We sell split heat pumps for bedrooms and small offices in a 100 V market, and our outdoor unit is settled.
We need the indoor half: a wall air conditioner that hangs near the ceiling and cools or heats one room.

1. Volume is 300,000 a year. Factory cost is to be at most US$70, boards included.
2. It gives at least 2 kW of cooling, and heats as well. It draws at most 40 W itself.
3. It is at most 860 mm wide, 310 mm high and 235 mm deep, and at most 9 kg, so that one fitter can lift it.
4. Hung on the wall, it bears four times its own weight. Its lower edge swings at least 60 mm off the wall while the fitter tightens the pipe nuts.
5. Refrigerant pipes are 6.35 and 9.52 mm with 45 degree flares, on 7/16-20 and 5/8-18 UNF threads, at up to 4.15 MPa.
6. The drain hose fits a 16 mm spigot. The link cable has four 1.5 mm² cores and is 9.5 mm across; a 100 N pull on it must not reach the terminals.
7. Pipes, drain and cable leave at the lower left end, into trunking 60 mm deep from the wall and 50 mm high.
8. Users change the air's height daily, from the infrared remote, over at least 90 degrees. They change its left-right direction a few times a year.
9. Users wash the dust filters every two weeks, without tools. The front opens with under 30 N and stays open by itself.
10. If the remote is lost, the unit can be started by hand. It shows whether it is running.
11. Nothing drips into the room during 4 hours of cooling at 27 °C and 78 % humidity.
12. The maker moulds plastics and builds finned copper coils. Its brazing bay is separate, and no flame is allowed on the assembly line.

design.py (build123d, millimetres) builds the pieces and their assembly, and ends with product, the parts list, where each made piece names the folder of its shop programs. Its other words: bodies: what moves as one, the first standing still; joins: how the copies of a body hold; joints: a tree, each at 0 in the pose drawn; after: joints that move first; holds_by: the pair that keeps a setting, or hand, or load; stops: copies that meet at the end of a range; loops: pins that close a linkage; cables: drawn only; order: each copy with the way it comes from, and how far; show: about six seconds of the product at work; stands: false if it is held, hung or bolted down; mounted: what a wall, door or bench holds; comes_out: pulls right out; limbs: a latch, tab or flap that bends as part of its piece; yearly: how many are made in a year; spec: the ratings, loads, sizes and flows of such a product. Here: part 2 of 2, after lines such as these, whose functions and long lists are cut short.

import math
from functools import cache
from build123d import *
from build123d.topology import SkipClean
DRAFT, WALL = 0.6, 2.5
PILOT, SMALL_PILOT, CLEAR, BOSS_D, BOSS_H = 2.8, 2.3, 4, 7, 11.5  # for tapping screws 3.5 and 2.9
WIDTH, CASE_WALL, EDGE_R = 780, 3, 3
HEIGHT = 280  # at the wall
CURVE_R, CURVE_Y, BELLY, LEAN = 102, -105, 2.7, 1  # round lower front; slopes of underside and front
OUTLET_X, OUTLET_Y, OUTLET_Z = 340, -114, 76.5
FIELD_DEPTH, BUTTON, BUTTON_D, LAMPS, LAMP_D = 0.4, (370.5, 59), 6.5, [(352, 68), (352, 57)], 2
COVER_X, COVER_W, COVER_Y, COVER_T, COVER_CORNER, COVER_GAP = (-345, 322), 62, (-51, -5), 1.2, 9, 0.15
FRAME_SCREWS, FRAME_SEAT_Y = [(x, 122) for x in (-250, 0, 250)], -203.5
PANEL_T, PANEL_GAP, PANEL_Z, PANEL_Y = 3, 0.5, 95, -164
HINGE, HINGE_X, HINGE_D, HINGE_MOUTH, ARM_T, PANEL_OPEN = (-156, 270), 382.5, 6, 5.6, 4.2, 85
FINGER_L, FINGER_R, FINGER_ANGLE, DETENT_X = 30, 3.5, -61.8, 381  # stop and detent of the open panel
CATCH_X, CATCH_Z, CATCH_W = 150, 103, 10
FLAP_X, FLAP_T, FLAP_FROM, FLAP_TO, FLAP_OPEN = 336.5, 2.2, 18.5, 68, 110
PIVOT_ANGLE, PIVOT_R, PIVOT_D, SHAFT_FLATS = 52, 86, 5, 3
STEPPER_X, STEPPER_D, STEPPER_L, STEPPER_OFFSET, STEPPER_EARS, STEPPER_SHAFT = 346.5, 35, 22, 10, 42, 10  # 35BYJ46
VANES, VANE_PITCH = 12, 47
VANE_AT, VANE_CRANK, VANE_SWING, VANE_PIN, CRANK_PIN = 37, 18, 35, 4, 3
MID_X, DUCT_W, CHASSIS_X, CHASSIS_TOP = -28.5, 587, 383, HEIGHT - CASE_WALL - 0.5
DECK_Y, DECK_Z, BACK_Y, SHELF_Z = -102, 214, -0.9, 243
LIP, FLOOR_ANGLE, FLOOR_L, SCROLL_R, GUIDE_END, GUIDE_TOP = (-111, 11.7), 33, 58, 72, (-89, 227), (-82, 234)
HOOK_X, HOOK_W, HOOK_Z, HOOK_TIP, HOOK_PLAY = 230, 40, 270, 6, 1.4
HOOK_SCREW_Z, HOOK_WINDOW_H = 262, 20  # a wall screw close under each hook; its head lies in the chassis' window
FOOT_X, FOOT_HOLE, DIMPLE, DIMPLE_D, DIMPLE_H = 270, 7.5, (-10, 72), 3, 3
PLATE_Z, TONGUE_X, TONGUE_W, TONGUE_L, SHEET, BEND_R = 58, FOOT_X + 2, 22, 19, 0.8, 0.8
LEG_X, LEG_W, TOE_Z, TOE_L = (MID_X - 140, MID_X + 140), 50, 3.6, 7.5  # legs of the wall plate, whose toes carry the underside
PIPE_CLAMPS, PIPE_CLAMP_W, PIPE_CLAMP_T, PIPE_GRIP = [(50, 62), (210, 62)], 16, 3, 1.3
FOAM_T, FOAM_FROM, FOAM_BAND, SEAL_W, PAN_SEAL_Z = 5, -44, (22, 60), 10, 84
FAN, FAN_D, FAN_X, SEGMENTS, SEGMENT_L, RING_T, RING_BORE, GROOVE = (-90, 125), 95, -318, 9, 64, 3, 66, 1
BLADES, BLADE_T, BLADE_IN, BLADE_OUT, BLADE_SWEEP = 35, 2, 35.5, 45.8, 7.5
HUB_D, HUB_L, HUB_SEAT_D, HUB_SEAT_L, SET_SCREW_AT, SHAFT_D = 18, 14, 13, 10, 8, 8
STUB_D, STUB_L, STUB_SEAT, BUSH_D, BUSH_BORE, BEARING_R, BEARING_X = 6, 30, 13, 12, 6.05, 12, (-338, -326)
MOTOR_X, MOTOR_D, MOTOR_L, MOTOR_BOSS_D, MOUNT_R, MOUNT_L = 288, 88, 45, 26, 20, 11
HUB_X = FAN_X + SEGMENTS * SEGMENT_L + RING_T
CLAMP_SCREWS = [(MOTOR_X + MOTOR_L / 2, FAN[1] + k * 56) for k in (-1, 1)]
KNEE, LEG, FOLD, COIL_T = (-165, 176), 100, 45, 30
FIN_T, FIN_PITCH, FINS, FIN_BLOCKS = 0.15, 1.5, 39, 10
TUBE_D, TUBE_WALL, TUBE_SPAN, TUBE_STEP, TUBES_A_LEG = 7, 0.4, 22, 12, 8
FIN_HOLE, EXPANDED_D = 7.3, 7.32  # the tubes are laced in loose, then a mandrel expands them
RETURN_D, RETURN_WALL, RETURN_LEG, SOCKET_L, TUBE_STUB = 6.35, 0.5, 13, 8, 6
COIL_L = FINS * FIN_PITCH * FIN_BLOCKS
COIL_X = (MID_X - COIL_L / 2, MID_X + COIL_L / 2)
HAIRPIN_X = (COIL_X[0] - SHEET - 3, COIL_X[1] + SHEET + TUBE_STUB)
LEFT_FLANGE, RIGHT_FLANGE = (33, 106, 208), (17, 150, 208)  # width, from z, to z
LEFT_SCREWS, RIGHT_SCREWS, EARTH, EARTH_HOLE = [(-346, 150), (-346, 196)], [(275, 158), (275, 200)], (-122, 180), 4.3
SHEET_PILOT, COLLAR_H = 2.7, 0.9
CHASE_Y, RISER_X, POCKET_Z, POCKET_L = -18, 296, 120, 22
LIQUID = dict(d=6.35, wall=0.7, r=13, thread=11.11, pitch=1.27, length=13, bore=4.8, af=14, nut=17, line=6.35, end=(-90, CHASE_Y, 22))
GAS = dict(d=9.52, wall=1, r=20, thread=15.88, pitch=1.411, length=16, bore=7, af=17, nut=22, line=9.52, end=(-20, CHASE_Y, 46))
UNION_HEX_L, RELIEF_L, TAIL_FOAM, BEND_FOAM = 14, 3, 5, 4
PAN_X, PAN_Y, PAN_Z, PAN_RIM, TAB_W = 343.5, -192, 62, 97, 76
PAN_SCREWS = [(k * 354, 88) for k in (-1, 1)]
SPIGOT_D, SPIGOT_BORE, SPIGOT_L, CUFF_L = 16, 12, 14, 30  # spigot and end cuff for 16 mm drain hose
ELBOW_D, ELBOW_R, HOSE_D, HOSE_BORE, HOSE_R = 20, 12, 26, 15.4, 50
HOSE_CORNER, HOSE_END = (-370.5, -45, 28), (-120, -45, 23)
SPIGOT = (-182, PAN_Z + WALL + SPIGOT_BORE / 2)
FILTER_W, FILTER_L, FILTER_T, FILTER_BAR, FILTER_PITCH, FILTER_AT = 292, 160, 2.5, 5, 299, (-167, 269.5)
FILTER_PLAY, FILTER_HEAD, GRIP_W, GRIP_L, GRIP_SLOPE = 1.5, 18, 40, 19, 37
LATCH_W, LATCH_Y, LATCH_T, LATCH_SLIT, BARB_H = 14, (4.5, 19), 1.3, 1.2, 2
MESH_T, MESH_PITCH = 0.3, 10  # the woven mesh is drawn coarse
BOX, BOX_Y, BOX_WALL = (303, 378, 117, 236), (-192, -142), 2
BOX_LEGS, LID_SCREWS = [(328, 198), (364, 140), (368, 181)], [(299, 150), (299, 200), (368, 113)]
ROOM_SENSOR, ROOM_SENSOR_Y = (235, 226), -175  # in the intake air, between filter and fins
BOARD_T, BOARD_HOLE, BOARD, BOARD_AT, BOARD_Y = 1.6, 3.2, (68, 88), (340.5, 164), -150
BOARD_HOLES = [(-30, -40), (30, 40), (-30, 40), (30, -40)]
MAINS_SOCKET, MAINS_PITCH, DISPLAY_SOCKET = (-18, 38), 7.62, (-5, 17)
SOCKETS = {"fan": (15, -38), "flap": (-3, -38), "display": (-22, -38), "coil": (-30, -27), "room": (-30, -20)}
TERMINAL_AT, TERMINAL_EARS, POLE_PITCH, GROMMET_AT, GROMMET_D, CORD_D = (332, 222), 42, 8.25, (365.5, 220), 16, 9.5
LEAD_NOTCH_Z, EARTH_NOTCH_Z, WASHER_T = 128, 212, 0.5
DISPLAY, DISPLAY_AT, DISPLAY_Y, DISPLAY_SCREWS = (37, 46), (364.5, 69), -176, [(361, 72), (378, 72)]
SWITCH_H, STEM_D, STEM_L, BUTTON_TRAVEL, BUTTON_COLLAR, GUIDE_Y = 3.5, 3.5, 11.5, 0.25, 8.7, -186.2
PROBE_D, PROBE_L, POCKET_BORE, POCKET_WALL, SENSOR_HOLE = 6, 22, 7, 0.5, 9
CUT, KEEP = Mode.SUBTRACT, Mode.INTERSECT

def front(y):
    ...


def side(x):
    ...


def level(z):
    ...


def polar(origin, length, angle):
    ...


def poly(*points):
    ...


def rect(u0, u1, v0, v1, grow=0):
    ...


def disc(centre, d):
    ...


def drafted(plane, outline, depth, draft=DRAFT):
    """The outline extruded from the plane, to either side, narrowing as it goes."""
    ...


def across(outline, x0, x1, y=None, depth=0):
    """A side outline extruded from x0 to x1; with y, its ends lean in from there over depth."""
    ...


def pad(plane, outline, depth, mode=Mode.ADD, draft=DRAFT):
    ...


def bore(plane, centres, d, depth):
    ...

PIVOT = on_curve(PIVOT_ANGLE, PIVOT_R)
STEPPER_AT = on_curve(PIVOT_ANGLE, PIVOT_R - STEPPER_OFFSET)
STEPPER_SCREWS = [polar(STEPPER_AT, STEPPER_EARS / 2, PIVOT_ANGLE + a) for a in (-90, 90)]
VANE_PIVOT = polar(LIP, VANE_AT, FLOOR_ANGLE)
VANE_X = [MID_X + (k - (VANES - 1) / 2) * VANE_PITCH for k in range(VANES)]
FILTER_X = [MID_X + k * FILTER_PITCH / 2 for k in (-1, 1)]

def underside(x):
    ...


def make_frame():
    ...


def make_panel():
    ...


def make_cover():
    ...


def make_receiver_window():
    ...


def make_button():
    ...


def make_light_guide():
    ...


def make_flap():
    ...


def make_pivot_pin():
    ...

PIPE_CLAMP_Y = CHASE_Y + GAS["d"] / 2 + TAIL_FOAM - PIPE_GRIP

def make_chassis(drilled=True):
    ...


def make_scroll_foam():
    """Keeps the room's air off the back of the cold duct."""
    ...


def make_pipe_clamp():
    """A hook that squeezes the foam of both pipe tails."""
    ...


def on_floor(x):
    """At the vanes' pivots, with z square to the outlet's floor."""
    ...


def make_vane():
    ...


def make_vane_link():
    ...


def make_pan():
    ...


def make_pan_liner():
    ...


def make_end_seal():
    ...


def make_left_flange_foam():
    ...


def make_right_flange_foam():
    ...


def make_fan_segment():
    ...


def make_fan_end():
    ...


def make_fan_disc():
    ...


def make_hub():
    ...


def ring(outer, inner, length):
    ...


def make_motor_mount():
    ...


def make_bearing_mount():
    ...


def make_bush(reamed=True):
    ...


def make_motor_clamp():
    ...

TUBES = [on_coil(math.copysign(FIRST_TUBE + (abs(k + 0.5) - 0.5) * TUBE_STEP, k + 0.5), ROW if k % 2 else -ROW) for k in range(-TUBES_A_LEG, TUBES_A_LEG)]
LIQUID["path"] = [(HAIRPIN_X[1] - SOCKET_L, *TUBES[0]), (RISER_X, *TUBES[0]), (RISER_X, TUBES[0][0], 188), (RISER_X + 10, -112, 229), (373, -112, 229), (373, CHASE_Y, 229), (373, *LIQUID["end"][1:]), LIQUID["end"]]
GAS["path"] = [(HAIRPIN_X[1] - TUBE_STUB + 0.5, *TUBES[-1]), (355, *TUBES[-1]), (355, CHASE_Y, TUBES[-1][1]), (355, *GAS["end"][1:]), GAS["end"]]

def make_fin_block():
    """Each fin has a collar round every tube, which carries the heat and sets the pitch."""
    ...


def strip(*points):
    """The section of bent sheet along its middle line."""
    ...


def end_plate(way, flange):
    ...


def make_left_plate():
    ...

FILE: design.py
def make_right_plate():
    with BuildPart() as plate:
        add(end_plate(1, RIGHT_FLANGE))
        for at in RIGHT_SCREWS:  # drawn collars for the screws, which come through the deck from behind
            pad(front(DECK_Y - SHEET), disc(at, SHEET_PILOT + SHEET), COLLAR_H, draft=0)
        bore(front(DECK_Y), RIGHT_SCREWS, SHEET_PILOT, SHEET + COLLAR_H)
        bore(side(COIL_X[1]), [EARTH], EARTH_HOLE, SHEET)
    return plate.part

def tube(path, d, wall):
    with BuildPart() as pipe:
        with BuildSketch(Plane(path @ 0, z_dir=path % 0)):
            Circle(d / 2)
            Circle(d / 2 - wall, mode=CUT)
        sweep(path=path)
    return pipe.part


def u_tube(d, wall, leg):
    with BuildLine(Plane.XZ) as path:
        Line((0, leg), (0, 0))
        ThreePointArc((0, 0), (TUBE_SPAN / 2, -TUBE_SPAN / 2), (TUBE_SPAN, 0))
        Line((TUBE_SPAN, 0), (TUBE_SPAN, leg))
    return tube(path.wire(), d, wall)


def make_hairpin():
    """As expanded into the fins and end plates; the wall thins, and the bend stays as it was."""
    r, outer, leg = TUBE_D / 2, EXPANDED_D / 2, HAIRPIN_X[1] - HAIRPIN_X[0]
    inner = math.sqrt(outer**2 - r**2 + (r - TUBE_WALL) ** 2)
    wall = Plane.XZ * poly((r - TUBE_WALL, 1), (r, 1), (outer, 2.5), (outer, leg), (inner, leg), (inner, 2.5))
    with BuildPart() as hairpin:
        add(u_tube(TUBE_D, TUBE_WALL, 1))
        with Locations((0, 0), (TUBE_SPAN, 0)):
            add(Solid.revolve(wall, 360, Axis.Z))
    return hairpin.part


def make_return_bend():
    return u_tube(RETURN_D, RETURN_WALL, RETURN_LEG)


def pipe_tail(line):
    return tube(FilletPolyline(*line["path"], radius=line["r"]).wire(), line["d"], line["wall"])


def make_liquid_tail():
    return pipe_tail(LIQUID)


def make_gas_tail():
    return pipe_tail(GAS)


def tail_wrap(line, start, corners):
    """Foam that keeps a cold pipe from dripping where the pan doesn't reach."""
    path = [start, *corners, (line["end"][0] + SOCKET_L + 0.2, *line["end"][1:])]
    return tube(FilletPolyline(*path, radius=line["r"]).wire(), line["d"] + 0.1 + 2 * TAIL_FOAM, TAIL_FOAM)


def bend_wrap(d, leg):
    return u_tube(d + 0.1 + 2 * BEND_FOAM, BEND_FOAM, leg - 0.2)


def make_sensor_pocket():
    return ring(POCKET_BORE + 2 * POCKET_WALL, POCKET_BORE, POCKET_L)


def union_outline(line):
    """Radius and height from the flare cone's tip down to the hexagon."""
    tip, neck, crest, top = line["bore"] / 2 + 0.4, line["thread"] / 2 - 0.8 * line["pitch"], line["thread"] / 2, line["length"]
    cone = top - (neck - tip)
    return [(tip, top), (neck, cone), (neck, cone - 0.8), (crest, cone - 0.8 - (crest - neck)), (crest, RELIEF_L), (neck, RELIEF_L), (neck, 0)]


def union(line):
    with BuildPart() as body:
        with BuildSketch():
            RegularPolygon(line["af"] / 2, 6, major_radius=False)
        extrude(amount=-UNION_HEX_L)
        with BuildSketch(Plane.XZ):
            Polygon((0, 0), (0, line["length"]), *union_outline(line), align=None)
        revolve(axis=Axis.Z)
        bore(level(-UNION_HEX_L), [(0, 0)], line["bore"], UNION_HEX_L + line["length"])
        bore(level(-UNION_HEX_L), [(0, 0)], round(line["d"] + 0.1, 1), SOCKET_L)
    return body.part


def make_liquid_union():
    return union(LIQUID)


def make_gas_union():
    return union(GAS)


GRIP_TIP = polar((0, FILTER_T), -GRIP_L, GRIP_SLOPE)


def make_filter():
    with BuildPart() as frame:
        with BuildSketch():
            outline = Rectangle(FILTER_W, FILTER_L, align=(Align.CENTER, Align.MIN))
            chamfer(outline.vertices().group_by(Axis.Y)[-1], 4)  # leads it into its slot
            w, l = (FILTER_W - FILTER_BAR - 4) / 4, (FILTER_L - FILTER_HEAD - FILTER_BAR - 4) / 3
            with Locations((0, (FILTER_L + FILTER_HEAD) / 2)), GridLocations(w, l, 4, 3):
                RectangleRounded(w - FILTER_BAR, l - FILTER_BAR, 3, mode=CUT)
        extrude(amount=FILTER_T)
        add(across(poly((1, 0), (1, FILTER_T), (0, FILTER_T), GRIP_TIP, polar(GRIP_TIP, 2, GRIP_SLOPE - 90), (0, 0)), -GRIP_W / 2, GRIP_W / 2))  # grip, turned down the brow
        # a sprung tongue, whose barb clicks in behind the slot's roof
        (tip, root), x, top = LATCH_Y, LATCH_W / 2, FILTER_T + BARB_H
        pad(Plane.XY, rect(-x - LATCH_SLIT, x + LATCH_SLIT, tip - LATCH_SLIT, root), FILTER_T, CUT, 0)
        add(across(poly((root, FILTER_T - LATCH_T), (root, FILTER_T), (tip + 7.5, FILTER_T), (tip + 3, top), (tip + 2.5, top), (tip + 2.5 - BARB_H, FILTER_T), (tip, FILTER_T), (tip, FILTER_T - LATCH_T)), -x, x))
    return frame.part


def make_mesh():
    places = GridLocations(MESH_PITCH, MESH_PITCH, (FILTER_W - 10) // MESH_PITCH, (FILTER_L - FILTER_HEAD - 10) // MESH_PITCH).locations
    openings = [Pos(0, (FILTER_L + FILTER_HEAD) / 2) * place * rect(0, 0, 0, 0, MESH_PITCH / 2 - 1).wire() for place in places]
    with BuildPart() as mesh:
        extrude(Face(rect(-FILTER_W / 2, FILTER_W / 2, FILTER_HEAD, FILTER_L, -2).wire(), openings), MESH_T, clean=False)
    return mesh.part


BOARD_POSTS = [(BOARD_AT[0] + u, BOARD_AT[1] + v) for u, v in BOARD_HOLES]
TERMINAL_SCREWS = [(TERMINAL_AT[0] + k * TERMINAL_EARS / 2, TERMINAL_AT[1]) for k in (-1, 1)]
BOX_FLOOR = BOX_Y[1] - BOX_WALL


def box_body(inset=0):
    with BuildPart() as body:
        pad(front(BOX_Y[0]), rect(*BOX, -inset), BOX_Y[0] - BOX_Y[1] + inset)
        for at in BOX_LEGS:
            pad(front(BOX_FLOOR), disc(at, 14 - 2 * inset), BOX_FLOOR - DECK_Y + inset)
    return body.part


def lead_notch(z, width):
    return drafted(front(BOX_Y[0]), rect(BOX[0] - 2, BOX[0] + 4, z - width / 2, z + width / 2), -14)


def to_box(at, grow):
    """A strip from a point beside the box to its wall."""
    return rect(at[0], max(at[0], BOX[0] + 1), at[1], max(at[1], BOX[2] + 1), grow)

def make_box():
    with BuildPart() as box:
        add(box_body())
        for at in LID_SCREWS:
            pad(front(BOX_Y[0]), disc(at, BOSS_D), -BOSS_H)
            pad(front(BOX_Y[0]), to_box(at, 1.2), 1 - BOSS_H)
        pad(front(BOX_Y[0]), to_box(ROOM_SENSOR, 8.5), -BOX_WALL, draft=0)  # ribbed arm for the room sensor
        pad(front(BOX_Y[0]), to_box((ROOM_SENSOR[0], ROOM_SENSOR[1] - 7.6), 0.9), -8)
        add([box_body(BOX_WALL), lead_notch(LEAD_NOTCH_Z, 12), lead_notch(EARTH_NOTCH_Z, 4)], mode=CUT)
        for at in BOARD_POSTS + TERMINAL_SCREWS:
            pad(front(BOX_FLOOR), disc(at, 6), BOX_FLOOR - BOARD_Y)
        bore(front(BOARD_Y), BOARD_POSTS + TERMINAL_SCREWS, SMALL_PILOT, BOARD_Y - BOX_Y[1])
        bore(front(BOX_Y[0]), LID_SCREWS, PILOT, -BOSS_H)
        bore(front(BOX_Y[0]), [ROOM_SENSOR], SENSOR_HOLE, -BOX_WALL)
        bore(front(DECK_Y), BOX_LEGS, CLEAR, BOX_WALL)
        bore(front(BOX_FLOOR), [GROMMET_AT], GROMMET_D, -BOX_WALL)
    return box.part


def make_box_lid():
    with BuildPart() as lid:
        pad(front(BOX_Y[0]), rect(*BOX), BOX_WALL, draft=0)
        for at in LID_SCREWS:
            pad(front(BOX_Y[0]), to_box(at, 5), BOX_WALL, draft=0)
        pad(front(BOX_Y[0]), rect(*BOX, -BOX_WALL - 0.25), -3, draft=0)  # lip
        pad(front(BOX_Y[0]), rect(*BOX, -BOX_WALL - 1.5), -3, CUT, 0)
        bore(front(BOX_Y[0]), LID_SCREWS, CLEAR, BOX_WALL)
    return lid.part


def bare_board(size, holes):
    with BuildPart() as board:
        with BuildSketch():
            Rectangle(*size)
            with Locations(*holes):
                Circle(BOARD_HOLE / 2, mode=CUT)
        extrude(amount=BOARD_T)
    return board.part


DISPLAY_HOLES = [(x - DISPLAY_AT[0], z - DISPLAY_AT[1]) for x, z in DISPLAY_SCREWS]


def make_main_board():
    return bare_board(BOARD, BOARD_HOLES)


def make_display_board():
    return bare_board(DISPLAY, DISPLAY_HOLES)


WALL_HOLES = [(MID_X + k * HOOK_X / 2, z) for k in range(-2, 3) for z in (95, SHELF_Z - 9)] + [(MID_X + k * HOOK_X, HOOK_SCREW_Z) for k in (-1, 1)]
PLATE_WINDOWS = [(MID_X + k * 25, MID_X + k * 235, 112, 216) for k in (-1, 1)]
PLATE_X, PLATE_TOP, HOOK_Y = TONGUE_X - BEND_R, HOOK_Z - SHEET - BEND_R, BACK_Y - WALL - HOOK_PLAY
WALL_HOLE_D, WINDOW_R = 5, 8


def make_wall_plate():
    mid = SHEET / 2
    with BuildPart() as plate:
        pad(front(0), rect(MID_X - PLATE_X, MID_X + PLATE_X, PLATE_Z, PLATE_TOP), SHEET, draft=0)
        bore(front(0), WALL_HOLES, WALL_HOLE_D, SHEET)
        with BuildSketch(front(0)) as windows:
            add([rect(*window) for window in PLATE_WINDOWS])
            fillet(windows.vertices(), WINDOW_R)
        extrude(amount=SHEET, mode=CUT)
        for x in LEG_X:
            pad(side(x - LEG_W / 2), strip((-mid, PLATE_Z + 2), (-mid, TOE_Z + mid), (-TOE_L, TOE_Z + mid)), LEG_W, draft=0)
        for k in -1, 1:
            hook = strip((-mid, PLATE_TOP - 2), (-mid, HOOK_Z - mid), (HOOK_Y - mid, HOOK_Z - mid), (HOOK_Y - mid, HOOK_Z + HOOK_TIP))
            pad(side(MID_X + k * HOOK_X - HOOK_W / 2), hook, HOOK_W, draft=0)
            # side tongue, whose dimple clicks into the chassis' foot
            x = MID_X + k * TONGUE_X
            pad(level(DIMPLE[1] - TONGUE_W / 2), strip((x - k * 3, -mid), (x + k * mid, -mid), (x + k * mid, -TONGUE_L)), TONGUE_W, draft=0)
            pad(side(x), disc(DIMPLE, DIMPLE_D + 2 * DIMPLE_H), -k * DIMPLE_H, draft=45)
            pad(side(x + k * SHEET), disc(DIMPLE, DIMPLE_D + 2 * DIMPLE_H), -k * DIMPLE_H, CUT, 45)
    return plate.part


def turned(*steps):
    """A bought round part, from (diameter, z0, z1) steps."""
    with BuildPart() as part:
        for d, z0, z1 in steps:
            pad(level(z0), disc((0, 0), d), z1 - z0, draft=0)
    return part.part


def make_screw(d, length):
    head = 1.89 * d
    with BuildPart() as screw:
        with BuildSketch(Plane.XZ):
            Polygon((0, -length), (0.1 * d, -length), (d / 2, 0.8 * d - length), (d / 2, 0), (head / 2, 0), (head / 2, 0.48 * d), (0.62 * d, 0.83 * d), (0, 0.83 * d), align=None)
        revolve(axis=Axis.Z)
    return screw.part


def make_fan_motor():
    with BuildPart() as motor:
        add(turned((MOTOR_D, 0, MOTOR_L), (MOTOR_BOSS_D, -MOUNT_L, MOTOR_L + MOUNT_L)))
        bore(level(-MOUNT_L), [(0, 0)], SHAFT_D + 0.1, MOTOR_L)
    return motor.part


def make_motor_shaft():
    tip = HUB_X - HUB_SEAT_L - MOTOR_X
    with BuildPart() as shaft:
        add(turned((SHAFT_D - 0.03, tip, MOTOR_L - MOUNT_L - 0.1)))
        pad(level(tip), rect(-5, 5, -5, 0.5 - SHAFT_D / 2), HUB_SEAT_L + HUB_L, CUT, 0)  # flat for the set screw
    return shaft.part


def make_stepper():
    with BuildPart() as stepper:
        pad(side(STEPPER_X), disc(STEPPER_AT, STEPPER_D), STEPPER_L, draft=0)
        with BuildSketch(side(STEPPER_X)):
            with Locations(STEPPER_AT):
                SlotCenterToCenter(STEPPER_EARS, 7, rotation=PIVOT_ANGLE + 90)
        extrude(amount=SHEET)
        pad(side(STEPPER_X), disc(PIVOT, 9), -1.5, draft=0)
        bore(side(STEPPER_X), STEPPER_SCREWS, 3.5, SHEET)
        bore(side(STEPPER_X - 1.5), [PIVOT], PIVOT_D + 0.1, 10)
    return stepper.part


def make_stepper_shaft():
    with BuildPart() as shaft:
        pad(side(STEPPER_X - STEPPER_SHAFT), disc(PIVOT, PIVOT_D), STEPPER_SHAFT + 8.4, draft=0)
        for z in PIVOT[1] + SHAFT_FLATS / 2, PIVOT[1] - SHAFT_FLATS / 2 - 2:
            pad(side(STEPPER_X - STEPPER_SHAFT), rect(-200, 0, z, z + 2), 6, CUT, 0)
    return shaft.part


def make_flare_nut(line):
    with BuildPart() as nut:
        with BuildSketch(level(RELIEF_L)):
            RegularPolygon(line["nut"] / 2, 6, major_radius=False)
        extrude(amount=line["length"] + 2)
        bore(Plane.XY, [(0, 0)], line["thread"], line["length"] + 0.8)
        bore(Plane.XY, [(0, 0)], line["line"] + 0.2, 40)
    return nut.part


def make_hose():
    """A moulded elbow, insulated corrugated hose and an end cuff. It lies in the pipe chase, from where the installer turns it to the wall's hole or out of the port."""
    knee, corner, end = Vector(HOSE_CORNER[0], *SPIGOT), Vector(HOSE_CORNER), Vector(HOSE_END)
    neck, cuff = knee + (corner - knee).normalized() * 2 * ELBOW_R, (end - corner).normalized() * CUFF_L
    elbow, run = FilletPolyline((-PAN_X - 2, *SPIGOT), knee, neck, radius=ELBOW_R).wire(), FilletPolyline(neck, corner, end - cuff, radius=HOSE_R).wire()
    lengths = [tube(elbow, ELBOW_D, (ELBOW_D - HOSE_BORE) / 2), tube(run, HOSE_D, (HOSE_D - HOSE_BORE) / 2), tube(Line(end - 1.5 * cuff, end), SPIGOT_D, (SPIGOT_D - SPIGOT_BORE) / 2)]
    with BuildPart() as hose:
        add(lengths)
    return hose.part


def make_terminal_block():
    with BuildPart() as block:
        pad(Plane.XY, rect(-TERMINAL_EARS / 2 - 4, TERMINAL_EARS / 2 + 4, -9, 9), SHEET * 2, draft=0)
        pad(Plane.XY, rect(-17, 17, -9, 9), 16, draft=0)
        with GridLocations(POLE_PITCH, 0, 4, 1):
            pad(level(10), rect(-3.5, 3.5, -9, 9), 6, CUT, 0)
        bore(Plane.XY, [(k * TERMINAL_EARS / 2, 0) for k in (-1, 1)], 3.2, 2)
    return block.part


def make_grommet():
    with BuildPart() as grommet:
        with BuildSketch(Plane.XZ):
            r, z = GROMMET_D / 2, -BOX_WALL - 0.05
            Polygon((CORD_D / 2, 2.5), (CORD_D / 2, -7), (r - 0.6, -7), (r + 0.4, z), (r, z), (r, 0), (r + 1.5, 0), (r + 1.5, 2.5), align=None)
        revolve(axis=Axis.Z)
    return grommet.part


def make_earth_lug():
    with BuildPart() as lug:
        add([ring(8.5, EARTH_HOLE, SHEET), drafted(Plane.XY, rect(-1.8, 1.8, -8, -3), SHEET, 0), drafted(front(-7), disc((0, 2), 4), 6, 0)])
    return lug.part


def make_earth_nut():
    with BuildPart() as nut:
        with BuildSketch():
            RegularPolygon(3.5, 6, major_radius=False)
            Circle(2, mode=CUT)
        extrude(amount=3.2)
    return nut.part


def make_sensor_grommet():
    with BuildPart() as grommet:
        add(turned((SENSOR_HOLE + 3.5, -BOX_WALL - 2, -BOX_WALL), (SENSOR_HOLE, -BOX_WALL, 0), (SENSOR_HOLE + 3.5, 0, 2)))
        bore(level(2), [(0, 0)], PROBE_D - 0.5, -BOX_WALL - 4)
    return grommet.part


def make_sensor_clip():
    """A bowed leaf that hangs on the pocket's rim, carries the probe on its foot and presses it toward the pipe."""
    back, crown, t = 0.25 - POCKET_BORE / 2, POCKET_BORE / 2 - PROBE_D + 0.2, 0.25
    bow = poly((back, 1), (back, -t), (2, -t), (2, 0), (back + t, 0), (back + t, 1), (crown, POCKET_L / 2), (back + t, POCKET_L - 1), (back + t, POCKET_L + t), (back - 1.5, POCKET_L + t), (back - 1.5, POCKET_L), (back, POCKET_L), (back, POCKET_L - 1), (crown - t, POCKET_L / 2))
    return across(bow, -1.25, 1.25)


def make_switch():
    with BuildPart() as switch:
        pad(Plane.XY, rect(-3, 3, -3, 3), SWITCH_H, draft=0)
        bore(level(SWITCH_H), [(0, 0)], STEM_D + 0.1, -2 - BUTTON_TRAVEL)
    return switch.part


def on_axis(x):
    return Pos(x, *FAN) * Rot(0, 90, 0)


def facing(at, y):
    """At a front point (x, z), with z toward the room."""
    return Pos(at[0], y, at[1]) * Rot(90, 0, 0)


def on_tubes(k, x):
    (y0, z0), (y1, z1) = TUBES[k : k + 2]
    return side(x).location * Pos(y0, z0) * Rot(0, 0, math.degrees(math.atan2(z1 - z0, y1 - y0)))


def on_tail(line):
    return Pos(line["end"]) * Rot(0, -90, 0) * Pos(0, 0, UNION_HEX_L - SOCKET_L)


def on_earth(height):
    return Pos(COIL_X[1] + SHEET + height, *EARTH) * Rot(0, 90, 0)


def in_rails(x):
    return Pos(x, *FILTER_AT) * Rot(-DRAFT, 0, 0) * Pos(0, 0, -0.1)


POCKET_AT = (RISER_X, TUBES[0][0] - (LIQUID["d"] + POCKET_BORE) / 2 - POCKET_WALL, POCKET_Z)

if __name__ == "__main__":
    screw, small_screw, probe = make_screw(3.5, 13), make_screw(2.9, 9.5), turned((PROBE_D, 0, PROBE_L))
    cover, vane, segment, mount, fins = make_cover(), make_vane(), make_fan_segment(), make_motor_mount(), make_fin_block()
    hairpin, return_bend, air_filter, mesh = make_hairpin(), make_return_bend(), make_filter(), make_mesh()
    end_seal, pipe_clamp = make_end_seal(), make_pipe_clamp()
    assembly = Compound(children=[
        make_chassis(),  # Chassis-1
        make_frame(),  # Frame-1
        make_panel(),  # Front panel-1
        make_flap(),  # Flap-1
        make_pan(),  # Drain pan-1
        make_pan_liner(),  # Pan liner-1
        make_scroll_foam(),  # Scroll foam-1
        across(rect(PAN_Y - 6, PAN_Y, PAN_SEAL_Z, PAN_SEAL_Z + SEAL_W), -OUTLET_X, OUTLET_X),  # Pan seal-1
        across(Pos(GUIDE_END) * Rot(0, 0, FOLD) * rect(0, SEAL_W, 0, 4), *COIL_X),  # Coil seal-1
        *[Pos(x, 0, 0) * end_seal for x in (COIL_X[0] - SHEET - FOAM_T, COIL_X[1] + SHEET)],  # End seal
        make_left_flange_foam(),  # Left flange foam-1
        make_right_flange_foam(),  # Right flange foam-1
        *[Pos(x, 0, 0) * pipe_clamp for x, _ in PIPE_CLAMPS],  # Pipe clamp
        make_wall_plate(),  # Wall plate-1
        *[underside(x) * cover for x in COVER_X],  # Underside cover
        make_receiver_window(),  # Receiver window-1
        make_button(),  # Button-1
        make_light_guide(),  # Light guide-1
        *[in_rails(x) * air_filter for x in FILTER_X],  # Filter
        *[in_rails(x) * Pos(0, 0, FILTER_T) * mesh for x in FILTER_X],  # Filter mesh
        *[on_floor(x) * vane for x in VANE_X],  # Vane
        on_floor(MID_X) * Pos(0, -VANE_CRANK, 0.2) * make_vane_link(),  # Vane link-1
        Pos(-PAN_X - 4, *PIVOT) * Rot(0, 90, 0) * make_pivot_pin(),  # Flap pin-1
        make_stepper(),  # Stepper-1
        make_stepper_shaft(),  # Stepper shaft-1
        make_hose(),  # Drain hose-1
        Pos(-PAN_X - 12, *SPIGOT) * Rot(0, 90, 0) * ring(ELBOW_D + 1.2, ELBOW_D - 0.5, 8),  # Hose clip-1
        on_axis(FAN_X) * make_fan_end(),  # Fan end-1
        *[on_axis(FAN_X + k * SEGMENT_L) * Rot(0, 0, k * 180 / BLADES) * segment for k in range(1, SEGMENTS)],  # Fan segment
        on_axis(HUB_X - RING_T) * make_fan_disc(),  # Fan disc-1
        on_axis(HUB_X) * make_hub(),  # Fan hub-1
        facing((HUB_X + SET_SCREW_AT, FAN[1]), FAN[0] - SHAFT_D / 2 - 4.5) * turned((4, -5, 0)),  # Set screw-1
        on_axis(FAN_X + STUB_SEAT - STUB_L) * turned((STUB_D, 0, STUB_L)),  # Stub shaft-1
        on_axis(BEARING_X[0]) * make_bush(),  # Bush-1
        on_axis(BEARING_X[0]) * make_bearing_mount(),  # Bearing mount-1
        on_axis(MOTOR_X) * make_fan_motor(),  # Fan motor-1
        on_axis(MOTOR_X) * make_motor_shaft(),  # Motor shaft-1
        *[on_axis(x) * mount for x in (MOTOR_X - MOUNT_L, MOTOR_X + MOTOR_L)],  # Motor mount
        make_motor_clamp(),  # Motor clamp-1
        *[side(COIL_X[0] + k * FINS * FIN_PITCH).location * fins for k in range(FIN_BLOCKS)],  # Fin block
        make_left_plate(),  # Left end plate-1
        make_right_plate(),  # Right end plate-1
        *[on_tubes(k, HAIRPIN_X[0]) * hairpin for k in range(0, len(TUBES), 2)],  # Hairpin
        *[on_tubes(k, HAIRPIN_X[1] - SOCKET_L + RETURN_LEG) * Rot(180, 0, 0) * return_bend for k in range(1, len(TUBES) - 1, 2)],  # Return bend
        make_liquid_tail(),  # Liquid tail-1
        make_gas_tail(),  # Gas tail-1
        on_tail(LIQUID) * make_liquid_union(),  # Liquid union-1
        on_tail(GAS) * make_gas_union(),  # Gas union-1
        on_tail(LIQUID) * make_flare_nut(LIQUID),  # Liquid flare nut-1
        on_tail(GAS) * make_flare_nut(GAS),  # Gas flare nut-1
        tail_wrap(LIQUID, (Vector(LIQUID["path"][2]) + Vector(LIQUID["path"][3])) / 2, LIQUID["path"][3:-1]),  # Liquid wrap-1
        tail_wrap(GAS, (COIL_X[1] + 2, *TUBES[-1]), GAS["path"][1:-1]),  # Gas wrap-1
        *[on_tubes(k, HAIRPIN_X[0]) * bend_wrap(TUBE_D, 3) for k in (12, 14)],  # Hairpin wrap
        *[on_tubes(k, HAIRPIN_X[1] - SOCKET_L + RETURN_LEG) * Rot(180, 0, 0) * bend_wrap(RETURN_D, RETURN_LEG - SOCKET_L + TUBE_STUB) for k in (11, 13)],  # Bend wrap
        Pos(POCKET_AT) * make_sensor_pocket(),  # Sensor pocket-1
        *[place * probe for place in (Pos(POCKET_AT) * Pos(0, (POCKET_BORE - PROBE_D) / 2), facing(ROOM_SENSOR, ROOM_SENSOR_Y))],  # Thermistor
        Pos(POCKET_AT) * make_sensor_clip(),  # Sensor clip-1
        facing(ROOM_SENSOR, BOX_Y[0]) * make_sensor_grommet(),  # Sensor grommet-1
        on_earth(0) * ring(8, EARTH_HOLE, WASHER_T),  # Lock washer-1
        on_earth(WASHER_T) * make_earth_lug(),  # Earth lug-1
        on_earth(WASHER_T + SHEET) * turned((4, -6, 0), (8, 0, 3.1)),  # Earth screw-1
        on_earth(-SHEET) * Rot(180, 0, 0) * make_earth_nut(),  # Earth nut-1
        make_box(),  # Electrical box-1
        make_box_lid(),  # Box lid-1
        facing(BOARD_AT, BOARD_Y) * make_main_board(),  # Main board-1
        facing(TERMINAL_AT, BOARD_Y) * make_terminal_block(),  # Terminal block-1

        facing(GROMMET_AT, BOX_FLOOR) * make_grommet(),  # Cord grip-1
        facing(DISPLAY_AT, DISPLAY_Y + BOARD_T) * make_display_board(),  # Display board-1
        facing(BUTTON, DISPLAY_Y) * make_switch(),  # Switch-1
        facing(BUTTON, DISPLAY_Y) * turned((STEM_D, SWITCH_H - 2, SWITCH_H + STEM_L)),  # Switch stem-1
        *[facing(at, DECK_Y - WALL) * screw for at in CLAMP_SCREWS + PAN_SCREWS],  # Screw
        *[facing(at, DECK_Y - SHEET) * screw for at in LEFT_SCREWS],  # Screw
        *[facing(at, DECK_Y + WALL) * Rot(180, 0, 0) * screw for at in RIGHT_SCREWS],  # Screw
        *[facing(at, DECK_Y - BOX_WALL) * screw for at in BOX_LEGS],  # Screw
        *[facing(at, BOX_Y[0] - BOX_WALL) * screw for at in LID_SCREWS],  # Screw
        *[facing(at, FRAME_SEAT_Y) * screw for at in FRAME_SCREWS],  # Screw
        *[facing(at, PIPE_CLAMP_Y + PIPE_CLAMP_T) * Rot(180, 0, 0) * screw for at in PIPE_CLAMPS],  # Screw
        *[Pos(STEPPER_X + SHEET, *at) * Rot(0, 90, 0) * make_screw(2.9, 6.5) for at in STEPPER_SCREWS],  # Stepper screw
        *[facing(at, BOARD_Y - BOARD_T) * small_screw for at in BOARD_POSTS + TERMINAL_SCREWS],  # Small screw
        *[facing(at, DISPLAY_Y + BOARD_T) * Rot(180, 0, 0) * small_screw for at in DISPLAY_SCREWS],  # Small screw
    ])


def copies(name, first, last=None):
    return [f"{name}-{k}" for k in range(first, (last or first) + 1)]


def made(name, material, finish, **more):
    return {name: {"folder": name.lower().replace(" ", "_"), "material": material, "finish": finish, **more}}


def bought(name, unit, finish, material, **more):
    return {name: {"bought": unit, "finish": finish, "material": material, **more}}


def flare_thread(line, male):
    return {"threads": [{"male": male, "d": line["thread"], "pitch": line["pitch"], "from": [0, 0, RELIEF_L], "to": [0, 0, line["length"] - 2]}]}


def put(names, way=None, travel=None, **more):
    return {"put": names if isinstance(names, list) else [names], **({"from": way, "travel": travel} if way else {}), **more}


def cable(d, colour, start, *points):
    """It leaves its first point along start, and runs through the others."""
    ways = [start, *([round(b - a, 1) for a, b in zip(before, after)] for before, after in zip(points, points[2:] + points[-1:]))]
    return {"d": d, "finish": f"{colour} plastic", "through": [["case", list(at), way] for at, way in zip(points, ways)]}


def into_socket(at, dx=0):
    x, z = BOARD_AT[0] + at[0] + dx, BOARD_AT[1] + at[1]
    return (x, BOARD_Y - 20, z), (x, BOARD_Y - BOARD_T, z)


def pole(k, dz, dy=0):
    """On the terminal block: earth, signal, neutral, live."""
    return TERMINAL_AT[0] + (k - 1.5) * POLE_PITCH, BOARD_Y - 10 - dy, TERMINAL_AT[1] + dz


def low_voltage(d, colour, socket, start, *points):
    return cable(d, colour, start, *points, (BOX[0] - 5, -184, LEAD_NOTCH_Z), (BOX[0] + 5, -184, LEAD_NOTCH_Z), *into_socket(SOCKETS[socket]))


WHITE, DARK, X = "#ece7da plastic", "#1c1c1e plastic", [1, 0, 0]
LEFT, RIGHT, FRONT, BEHIND, ABOVE, BELOW = [-1, 0, 0], X, [0, -1, 0], [0, 1, 0], [0, 0, 1], [0, 0, -1]
FLOOR_UP, FILTER_OUT = [0, *polar((0, 0), 1, FLOOR_ANGLE + 90)], [0, *polar((0, 0), 1, 180 - DRAFT)]
CRANK = polar(VANE_PIVOT, -VANE_CRANK, FLOOR_ANGLE)
CORD_RUN = [(365, -112, 210), (364, -75, 202), (364, -52, 170), (364, -52, 60), *[(x, -68, 14) for x in (325, 280, -300)], (-WIDTH / 2, -58, 14)]
SIDES, BENDS, LATCH_BEND = {"left": -1, "right": 1}, {"catch": 4.5, "arm": 5.2}, 4.5
ROTOR = ["Fan end-1", *copies("Fan segment", 1, SEGMENTS - 1), "Fan disc-1"]
ON_TUBES = ["Left end plate-1", *copies("Fin block", 1, FIN_BLOCKS), "Right end plate-1"]
HAIRPINS, RETURNS = copies("Hairpin", 1, TUBES_A_LEG), copies("Return bend", 1, TUBES_A_LEG - 1)
WRAPS = list(zip(["Liquid wrap-1", "Gas wrap-1", *copies("Hairpin wrap", 1, 2), *copies("Bend wrap", 1, 2)], ["Liquid tail-1", "Gas tail-1", *HAIRPINS[-2:], *RETURNS[-2:]]))
FAN_MOTOR, STEPPER, SWITCH = "brushless fan motor 12 V 20 W with driver, 700 to 1400 rpm", "geared stepper 35BYJ46 12 V 1.5 W, 200 ohm, 1:85", "tact switch 6 x 6 x 15"

product = {
    "name": "Wall-mounted air conditioner, indoor unit",
    "yearly": 300000,
    "pieces": {
        **made("Chassis", "HIPS", DARK),
        **made("Frame", "HIPS", WHITE),
        **made("Front panel", "ABS", WHITE),
        **made("Flap", "ABS", WHITE),
        **made("Drain pan", "HIPS", DARK),
        **made("Pan liner", "foam", "white foam"),  # steam-moulded polystyrene beads
        **made("Scroll foam", "foam", "grey foam"),  # self-adhesive closed-cell sheet
        **made("End seal", "foam", "grey foam"),
        **made("Left flange foam", "foam", "grey foam"),
        **made("Right flange foam", "foam", "grey foam"),
        **made("Pipe clamp", "HIPS", DARK),
        **made("Wall plate", "galvanised steel DX51D", "zinc steel"),
        **made("Underside cover", "ABS", WHITE),
        **made("Receiver window", "PC", "#8a8d8c plastic"),
        **made("Button", "ABS", WHITE),
        **made("Light guide", "PC", "clear"),
        **made("Filter", "PP", "#3a4660 plastic"),
        **made("Vane", "PP", DARK, flexible=True),  # a 1.5 blade on a split, springy pivot
        **made("Vane link", "PP", DARK),
        **made("Flap pin", "acetal (POM)", WHITE),
        **made("Fan end", "SAN", DARK),
        **made("Fan segment", "SAN", DARK),
        **made("Fan disc", "SAN", DARK),
        **made("Fan hub", "brass C360", "brass"),
        **made("Bush", "acetal (POM)", WHITE),
        **made("Bearing mount", "rubber EPDM", "black rubber"),
        **made("Motor mount", "rubber EPDM", "black rubber"),
        **made("Motor clamp", "HIPS", DARK),
        **made("Fin block", "aluminium 1050-H14", "aluminium"),  # slit foil with a hydrophilic film, so that water runs down it to the pan
        **made("Left end plate", "galvanised steel DX51D", "zinc steel"),
        **made("Right end plate", "galvanised steel DX51D", "zinc steel"),
        **made("Hairpin", "copper", "copper", set=True),
        **made("Return bend", "copper", "copper"),
        **made("Liquid tail", "copper", "copper"),
        **made("Gas tail", "copper", "copper"),
        **made("Sensor pocket", "copper", "copper"),
        **made("Liquid union", "brass C360", "brass", **flare_thread(LIQUID, True)),
        **made("Gas union", "brass C360", "brass", **flare_thread(GAS, True)),
        **made("Electrical box", "ABS V0", DARK),
        **made("Box lid", "ABS V0", DARK),
        **made("Main board", "FR4", "green"),
        **made("Display board", "FR4", "green"),
        **bought("Fan motor", FAN_MOTOR, "#d8d4c4 plastic", "polyester", grams=900),
        **bought("Motor shaft", FAN_MOTOR, "steel", "steel", grams=28),
        **bought("Stepper", STEPPER, "zinc steel", "steel", grams=60),
        **bought("Stepper shaft", STEPPER, "brass", "brass", grams=3),
        **bought("Switch", SWITCH, "black plastic", "PA6", grams=0.3),
        **bought("Switch stem", SWITCH, "black plastic", "PA6", grams=0.1),
        **bought("Filter mesh", "woven PP filter mesh", "#3a4660 plastic", "PP", grams=4),
        **bought("Drain hose", "insulated corrugated drain hose for a 16 mm spigot, with moulded elbow and end cuff", "grey rubber", "rubber EPDM", grams=55),
        **bought("Coil seal", "self-adhesive foam sealing tape 10 x 4", "grey foam", "EPDM foam"),
        **bought("Pan seal", "self-adhesive foam sealing tape 10 x 6", "grey foam", "EPDM foam"),
        **{f"{name} wrap": {"bought": "self-adhesive pipe insulation tape", "finish": "grey foam", "material": "EPDM foam"} for name in ("Liquid", "Gas", "Hairpin", "Bend")},
        **bought("Hose clip", "spring band hose clip 20", "zinc steel", "spring steel", grams=3),
        **bought("Earth lug", "crimped ring terminal M4", "zinc steel", "brass", grams=1),
        **bought("Lock washer", "serrated lock washer DIN 6798 A 4.3", "zinc steel", "spring steel", grams=0.2),
        **bought("Liquid flare nut", "flare nut 7/16-20 UNF for 6.35 tube", "brass", "brass", grams=16, **flare_thread(LIQUID, False)),
        **bought("Gas flare nut", "flare nut 5/8-18 UNF for 9.52 tube", "brass", "brass", grams=32, **flare_thread(GAS, False)),
        **bought("Thermistor", "NTC thermistor probe 10k, 6 x 22", "black plastic", "epoxy", grams=2),
        **bought("Sensor clip", "leaf spring clip for a 6 mm sensor", "steel", "stainless steel 301", grams=0.1, flexible=True),
        **bought("Sensor grommet", "rubber grommet for a 9 mm hole, bore 5.5", "black rubber", "rubber EPDM", grams=0.6),
        **bought("Terminal block", "terminal block, 4 poles, 250 V 20 A", "black plastic", "PA6", grams=22),
        **bought("Cord grip", "strain relief grommet and cord clamp for a 16 mm hole", "black plastic", "PA6", grams=1),
        **bought("Stub shaft", f"ground pin {STUB_D} h7 x {STUB_L}, knurled at one end", "steel", "stainless steel 303", grams=7),  # its knurl, which the resin fills, is drawn plain
        "Set screw": {"bought": "ISO4026 M4x5"},
        "Earth screw": {"bought": "ISO7045 M4x6"},
        "Earth nut": {"bought": "ISO4032 M4"},
        "Screw": {"bought": "TAPPING 3.5x13"},
        "Small screw": {"bought": "TAPPING 2.9x9.5"},
        "Stepper screw": {"bought": "TAPPING 2.9x6.5"},
    },
    "bodies": {
        "case": ["Chassis-1"],
        "fan": [*ROTOR, "Fan hub-1", "Set screw-1", "Stub shaft-1", "Motor shaft-1"],
        "flap": ["Flap-1", "Stepper shaft-1"],
        "panel": ["Front panel-1"],
        "button": ["Button-1", "Switch stem-1"],
        "link": ["Vane link-1"],
        **{f"vane {k}": copies("Vane", k) for k in range(1, VANES + 1)},
        **{f"{name} filter": [f"Filter-{k}", f"Filter mesh-{k}"] for k, name in enumerate(SIDES, 1)},
    },
    "joins": [
        ["Chassis-1", "Wall plate-1", "snap"],
        ["Frame-1", "Chassis-1", "snap"],
        *[[cover, "Frame-1", "snap"] for cover in copies("Underside cover", 1, 2)],
        *[[piece, "Frame-1", "glue"] for piece in ("Receiver window-1", "Light guide-1")],
        ["Switch-1", "Display board-1", "solder"],
        ["Button-1", "Switch stem-1", "press"],
        ["Stepper shaft-1", "Flap-1", "press"],  # a push fit: the flats carry the torque and the pan keeps the flap on
        ["Flap pin-1", "Drain pan-1", "snap"],
        ["Drain hose-1", "Drain pan-1", "press"],
        ["Hose clip-1", "Drain hose-1", "clamp"],
        ["Cord grip-1", "Electrical box-1", "snap"],
        ["Sensor clip-1", "Sensor pocket-1", "clamp"],
        ["Thermistor-1", "Sensor clip-1", "rests"],  # the clip also grips it against the pocket
        ["Sensor grommet-1", "Electrical box-1", "snap"],
        ["Thermistor-2", "Sensor grommet-1", "press"],
        *[[f"Filter mesh-{k}", f"Filter-{k}", "weld"] for k in (1, 2)],  # heat sealed
        *[[a, b, "weld"] for a, b in zip(ROTOR, ROTOR[1:])],  # by ultrasound
        ["Fan disc-1", "Fan hub-1", "overmould"],
        ["Fan end-1", "Stub shaft-1", "overmould"],
        ["Set screw-1", "Fan hub-1", "glue"],  # thread locker
        ["Bush-1", "Bearing mount-1", "press"],
        *[[mount, "Fan motor-1", "press"] for mount in copies("Motor mount", 1, 2)],
        *[[hairpin, plate, "crimp"] for hairpin in HAIRPINS for plate in ON_TUBES],  # by expanding the tubes
        *[[bend, hairpin, "solder"] for k, bend in enumerate(RETURNS) for hairpin in HAIRPINS[k : k + 2]],  # torch brazed with phosphor copper
        *[[f"{line} tail-1", other, "solder"] for line, hairpin in (("Liquid", HAIRPINS[0]), ("Gas", HAIRPINS[-1])) for other in (hairpin, f"{line} union-1")],  # torch brazed
        ["Sensor pocket-1", "Liquid tail-1", "solder"],  # torch brazed
        *[[wrap, pipe, "glue"] for wrap, pipe in WRAPS],
        *[[foam, "Chassis-1", "glue"] for foam in ("Scroll foam-1", "Coil seal-1")],
        *[[foam, "Drain pan-1", "glue"] for foam in ("Pan liner-1", "Pan seal-1")],
        *[[foam, "Left end plate-1", "glue"] for foam in ("End seal-1", "Left flange foam-1")],
        *[[foam, "Right end plate-1", "glue"] for foam in ("End seal-2", "Right flange foam-1")],
    ],
    "joints": [
        {"name": "fan", "type": "hinge", "on": "case", "moves": "fan", "at": [MID_X, *FAN], "axis": LEFT},
        {"name": "flap", "type": "hinge", "on": "case", "moves": "flap", "at": [0, *PIVOT], "axis": X, "range": [0, FLAP_OPEN], "holds_by": ["Stepper shaft-1", "Stepper-1"]},
        {"name": "panel", "type": "hinge", "on": "case", "moves": "panel", "at": [0, *HINGE], "axis": LEFT, "range": [0, PANEL_OPEN], "holds_by": ["Front panel-1", "Frame-1"], "after": {f"{name} {limb}": bend for name in SIDES for limb, bend in BENDS.items()}},
        {"name": "button", "type": "slide", "on": "case", "moves": "button", "at": [BUTTON[0], DISPLAY_Y, BUTTON[1]], "axis": BEHIND, "range": [0, BUTTON_TRAVEL]},
        *[{"name": f"vane {k}", "type": "hinge", "on": "case", "moves": f"vane {k}", "at": [x, *VANE_PIVOT], "axis": FLOOR_UP, "holds_by": [f"Vane-{k}", "Chassis-1"], **({"range": [-VANE_SWING, VANE_SWING]} if k == 1 else {})} for k, x in enumerate(VANE_X, 1)],
        {"name": "link", "type": "hinge", "on": "vane 1", "moves": "link", "at": [VANE_X[0], *CRANK], "axis": FLOOR_UP},
        *[{"name": f"{name} filter", "type": "slide", "on": "case", "moves": f"{name} filter", "at": [x, *FILTER_AT], "axis": FILTER_OUT, "range": [0, FILTER_L], "comes_out": True, "after": {"panel": PANEL_OPEN, f"{name} latch": LATCH_BEND}} for name, x in zip(SIDES, FILTER_X)],
    ],
    "loops": [{"between": ["link", f"vane {k}"], "at": [x, *CRANK], "axis": FLOOR_UP} for k, x in enumerate(VANE_X, 1) if k > 1],
    "limbs": [
        *[{"name": f"{name} catch", "of": "Front panel-1", "box": [[k * CATCH_X - CATCH_W, -205, CATCH_Z - 2], [k * CATCH_X + CATCH_W, -185, CATCH_Z + 3]], "at": [k * CATCH_X, -207, CATCH_Z + 1], "axis": X, "range": [0, BENDS["catch"]]} for name, k in SIDES.items()],
        *[{"name": f"{name} arm", "of": "Front panel-1", "box": [[k * HINGE_X - 3, PANEL_Y + 0.1, HINGE[1] - FINGER_L - FINGER_R], [k * HINGE_X + 3, HINGE[0] + FINGER_L, HEIGHT]], "at": [k * HINGE_X, PANEL_Y, HINGE[1]], "axis": [0, *polar((0, 0), k, GRIP_SLOPE)], "range": [0, BENDS["arm"]]} for name, k in SIDES.items()],
        *[{"name": f"{name} latch", "of": f"Filter-{k}", "box": [[-LATCH_W / 2 - 0.5, LATCH_Y[0] - 0.5, 0], [LATCH_W / 2 + 0.5, LATCH_Y[1] - 0.1, 2 * FILTER_T]], "at": [x, FILTER_AT[0] + LATCH_Y[1], FILTER_AT[1] + FILTER_T - LATCH_T], "axis": X, "range": [0, LATCH_BEND]} for k, (name, x) in enumerate(zip(SIDES, FILTER_X), 1)],
    ],
    "stops": [
        *[{"joint": "flap", "at": at, "between": ["Flap-1", "Drain pan-1"]} for at in (0, FLAP_OPEN)],
        {"joint": "panel", "at": PANEL_OPEN, "between": ["Front panel-1", "Frame-1"]},
        *[{"joint": "vane 1", "at": k * VANE_SWING, "between": ["Vane link-1", "Chassis-1"]} for k in (-1, 1)],
    ],
    "cables": [
        # cord of 4 x 1.5 mm2: earth, signal, neutral, live
        cable(CORD_D, "white", FRONT, pole(2, 5), (351, -178, 226), *[(GROMMET_AT[0], y, GROMMET_AT[1]) for y in (-160, BOX_FLOOR, -130)], *CORD_RUN),
        *[cable(2, colour, FRONT, pole(k, -5), pole(k, -9, 12), *into_socket(MAINS_SOCKET, (k - 1) * MAINS_PITCH)) for k, colour in ((1, "red"), (2, "white"), (3, "black"))],
        cable(2.4, "green", FRONT, pole(0, -5), (BOX[0] + 7, -183, EARTH_NOTCH_Z), (BOX[0] - 2, -183, EARTH_NOTCH_Z), (301, -165, 205), (300, -142, 180), (278, -142, 180), (COIL_X[1] + 3.3, EARTH[0] - 13, EARTH[1])),
        low_voltage(4, "black", "fan", FRONT, (CLAMP_SCREWS[0][0], *polar(FAN, MOTOR_D / 2, 202)), (310, -152, 107), (300, -178, 112)),
        low_voltage(4, "blue", "flap", ABOVE, (STEPPER_X + 10, *polar(STEPPER_AT, STEPPER_D / 2, 90)), (358, -160, 95), (345, -172, 109), (303, -180, 111)),
        low_voltage(4, "grey", "display", FRONT, (DISPLAY_AT[0], DISPLAY_Y, DISPLAY_AT[1] + DISPLAY_SOCKET[1]), (362, -187, 96), (345, -186, 110), (303, -186, 112)),
        low_voltage(2, "black", "coil", ABOVE, (*POCKET_AT[:2], POCKET_Z + PROBE_L), (296, -170, 148), (296, -180, 139)),
        low_voltage(2, "black", "room", BEHIND, (ROOM_SENSOR[0], ROOM_SENSOR_Y, ROOM_SENSOR[1]), (250, -168, 224), (292, -174, 218), (299, -172, 185), (299, -176, 143)),
    ],
    "order": [
        {"group": "motor", "steps": [put(["Fan motor-1", "Motor shaft-1"]), put("Motor mount-1", LEFT, 45), put("Motor mount-2", RIGHT, 15)]},
        {"group": "disc", "steps": [put("Fan hub-1"), put("Fan disc-1", LEFT, 15)]},  # disc and fan end are moulded round their inserts, not pushed on
        {"group": "fan", "steps": [
            put("Stub shaft-1"), *[put(piece, RIGHT, 15) for piece in ROTOR[:-1]], put("@disc", RIGHT, 15),
            put("@motor", RIGHT, 30), put("Set screw-1", FRONT, 8), put("Bush-1", LEFT, 15), put("Bearing mount-1", LEFT, 15),
        ]},
        {"group": "coil", "steps": [
            put(ON_TUBES[0]), *[put(plate, RIGHT, 3) for plate in ON_TUBES[1:]], put(HAIRPINS, LEFT, COIL_L + 12),
            put(RETURNS, RIGHT, 12), *[put(piece, RIGHT, 10) for piece in ("Lock washer-1", "Earth lug-1", "Earth screw-1")], put("Earth nut-1", LEFT, 8),
            *[{"group": line, "steps": [put(f"{line} tail-1"), put(f"{line} union-1", LEFT, 12)]} for line in ("Gas", "Liquid")],
            put("@Gas", RIGHT, 10), put("@Liquid", RIGHT, 10), put("Sensor pocket-1", FRONT, 20),
            put(["Liquid flare nut-1", "Gas flare nut-1"], LEFT, 20), *[put(piece, ABOVE, PROBE_L + 2) for piece in ("Sensor clip-1", "Thermistor-1")],
            put([wrap for wrap, _ in WRAPS], in_place="wound"), put("End seal-1", LEFT, 8), put("End seal-2", RIGHT, 8),
            put("Left flange foam-1", LEFT, 30), put("Right flange foam-1", RIGHT, 15),
        ]},
        {"group": "display", "steps": [put("Display board-1"), put(["Switch-1", "Switch stem-1"], FRONT, 5), put("Button-1", FRONT, 12)]},
        {"group": "front", "steps": [
            put("Frame-1"), put(["Receiver window-1", "Light guide-1"], BEHIND, 30), put("@display", BEHIND, 40), put(copies("Small screw", 7, 8), BEHIND, 12),
            put(copies("Underside cover", 1, 2), [0, *polar((0, 0), 1, -90 - BELLY)], 8),
        ]},
        *[{"group": f"{name} filter", "steps": [put(f"Filter-{k}"), put(f"Filter mesh-{k}", ABOVE, 5)]} for k, name in enumerate(SIDES, 1)],
        {"group": "pan", "steps": [put("Drain pan-1"), put("Pan liner-1", ABOVE, 35), put("Pan seal-1", FRONT, 8)]},
        put("Chassis-1"), put("Scroll foam-1", BEHIND, 110), put("Coil seal-1", FRONT, 15), put("Vane link-1", FLOOR_UP, 30), put(copies("Vane", 1, VANES), FLOOR_UP, 10),
        put("@fan", FRONT, 70), put("Motor clamp-1", FRONT, 45), put(copies("Screw", 1, 2), FRONT, 15),
        put("@coil", path=[[0, -40, -26], [WIDTH, 0, 0]]), put(copies("Screw", 5, 6), FRONT, 15), put(copies("Screw", 7, 8), BEHIND, 15),
        put(copies("Pipe clamp", 1, 2), BELOW, 60), put(copies("Screw", 18, 19), BEHIND, 15),
        put("@pan", path=[[0, -1, -18], [0, -70, -40]]), put(copies("Screw", 3, 4), FRONT, 15),
        put("Flap-1", FRONT, 60), put("Flap pin-1", LEFT, 16), put(["Stepper-1", "Stepper shaft-1"], RIGHT, 20), put(copies("Stepper screw", 1, 2), RIGHT, 12),
        {"group": "hose", "steps": [put("Drain hose-1"), put("Hose clip-1", RIGHT, 14)]}, put("@hose", LEFT, 270),

        put("Electrical box-1", FRONT, 60), put(copies("Screw", 9, 11), FRONT, 95), put(["Main board-1", "Terminal block-1", "Cord grip-1", "Sensor grommet-1"], FRONT, 60), put("Thermistor-2", BEHIND, 22),
        put(copies("Small screw", 1, 6), FRONT, 55), put("@front", path=[[0, -26, 0], [0, 0, -6], [0, -190, 0]]), put(copies("Screw", 15, 17), FRONT, 15),
        put("Box lid-1", FRONT, 25), put(copies("Screw", 12, 14), FRONT, 15),  # through the service window, once the display is plugged in
        *[put(f"@{name} filter", FILTER_OUT, FILTER_L + 5) for name in SIDES],
        put("Front panel-1", path=[[0, -10, 0], [0, -7.5, 5], [0, *polar((0, 0), -55, FINGER_ANGLE)]]),
        put("Wall plate-1", turn={"at": [0, BACK_Y, HOOK_Z], "axis": X, "angle": 6}, path=[[0, 0, -HOOK_TIP - 1.5], [0, 30, 0]]),
    ],
    "show": [
        {"light": True, "seconds": 0.5},
        {"move": {"flap": 60, "fan": 360}, "seconds": 1.5},
        {"move": {"flap": 100, "fan": 1080, "vane 1": 25}, "seconds": 1.5, "steady": True},
        {"move": {"flap": 45, "fan": 1800, "vane 1": -25}, "seconds": 1.5, "steady": True},
        {"move": {"flap": 0, "fan": 2160, "vane 1": 0}, "seconds": 1.5},
    ],
    "spec": {
        "size": [WIDTH, 211, HEIGHT],
        "grams": 8000,
        "volts": 100,
        "watts": 30,
        "mates": [["Liquid union-1", "7/16-20 UNF"], ["Gas union-1", "5/8-18 UNF"]],
        "loads": [{"in": copy, "bar": 41.5} for copy in ("Hairpin-1", "Return bend-1", "Liquid tail-1", "Gas tail-1")],
        "work": [{"drive": "flap", "by": "motor", "out": "flap", "travel": FLAP_OPEN, "newtons": 10, "rated": 80}],
        "flows": [
            {"of": "refrigerant", "bar": 41.5, "in": [LIQUID["end"][0] - 15, *LIQUID["end"][1:]], "out": [GAS["end"][0] - 18, *GAS["end"][1:]], "bore": 4},
            {"of": "water", "bar": 0, "in": [8 - PAN_X, *SPIGOT], "out": [HOSE_END[0] - 3, *HOSE_END[1:]], "bore": 10},
        ],
    },
    "stands": False,
    "mounted": ["Wall plate-1"],
}
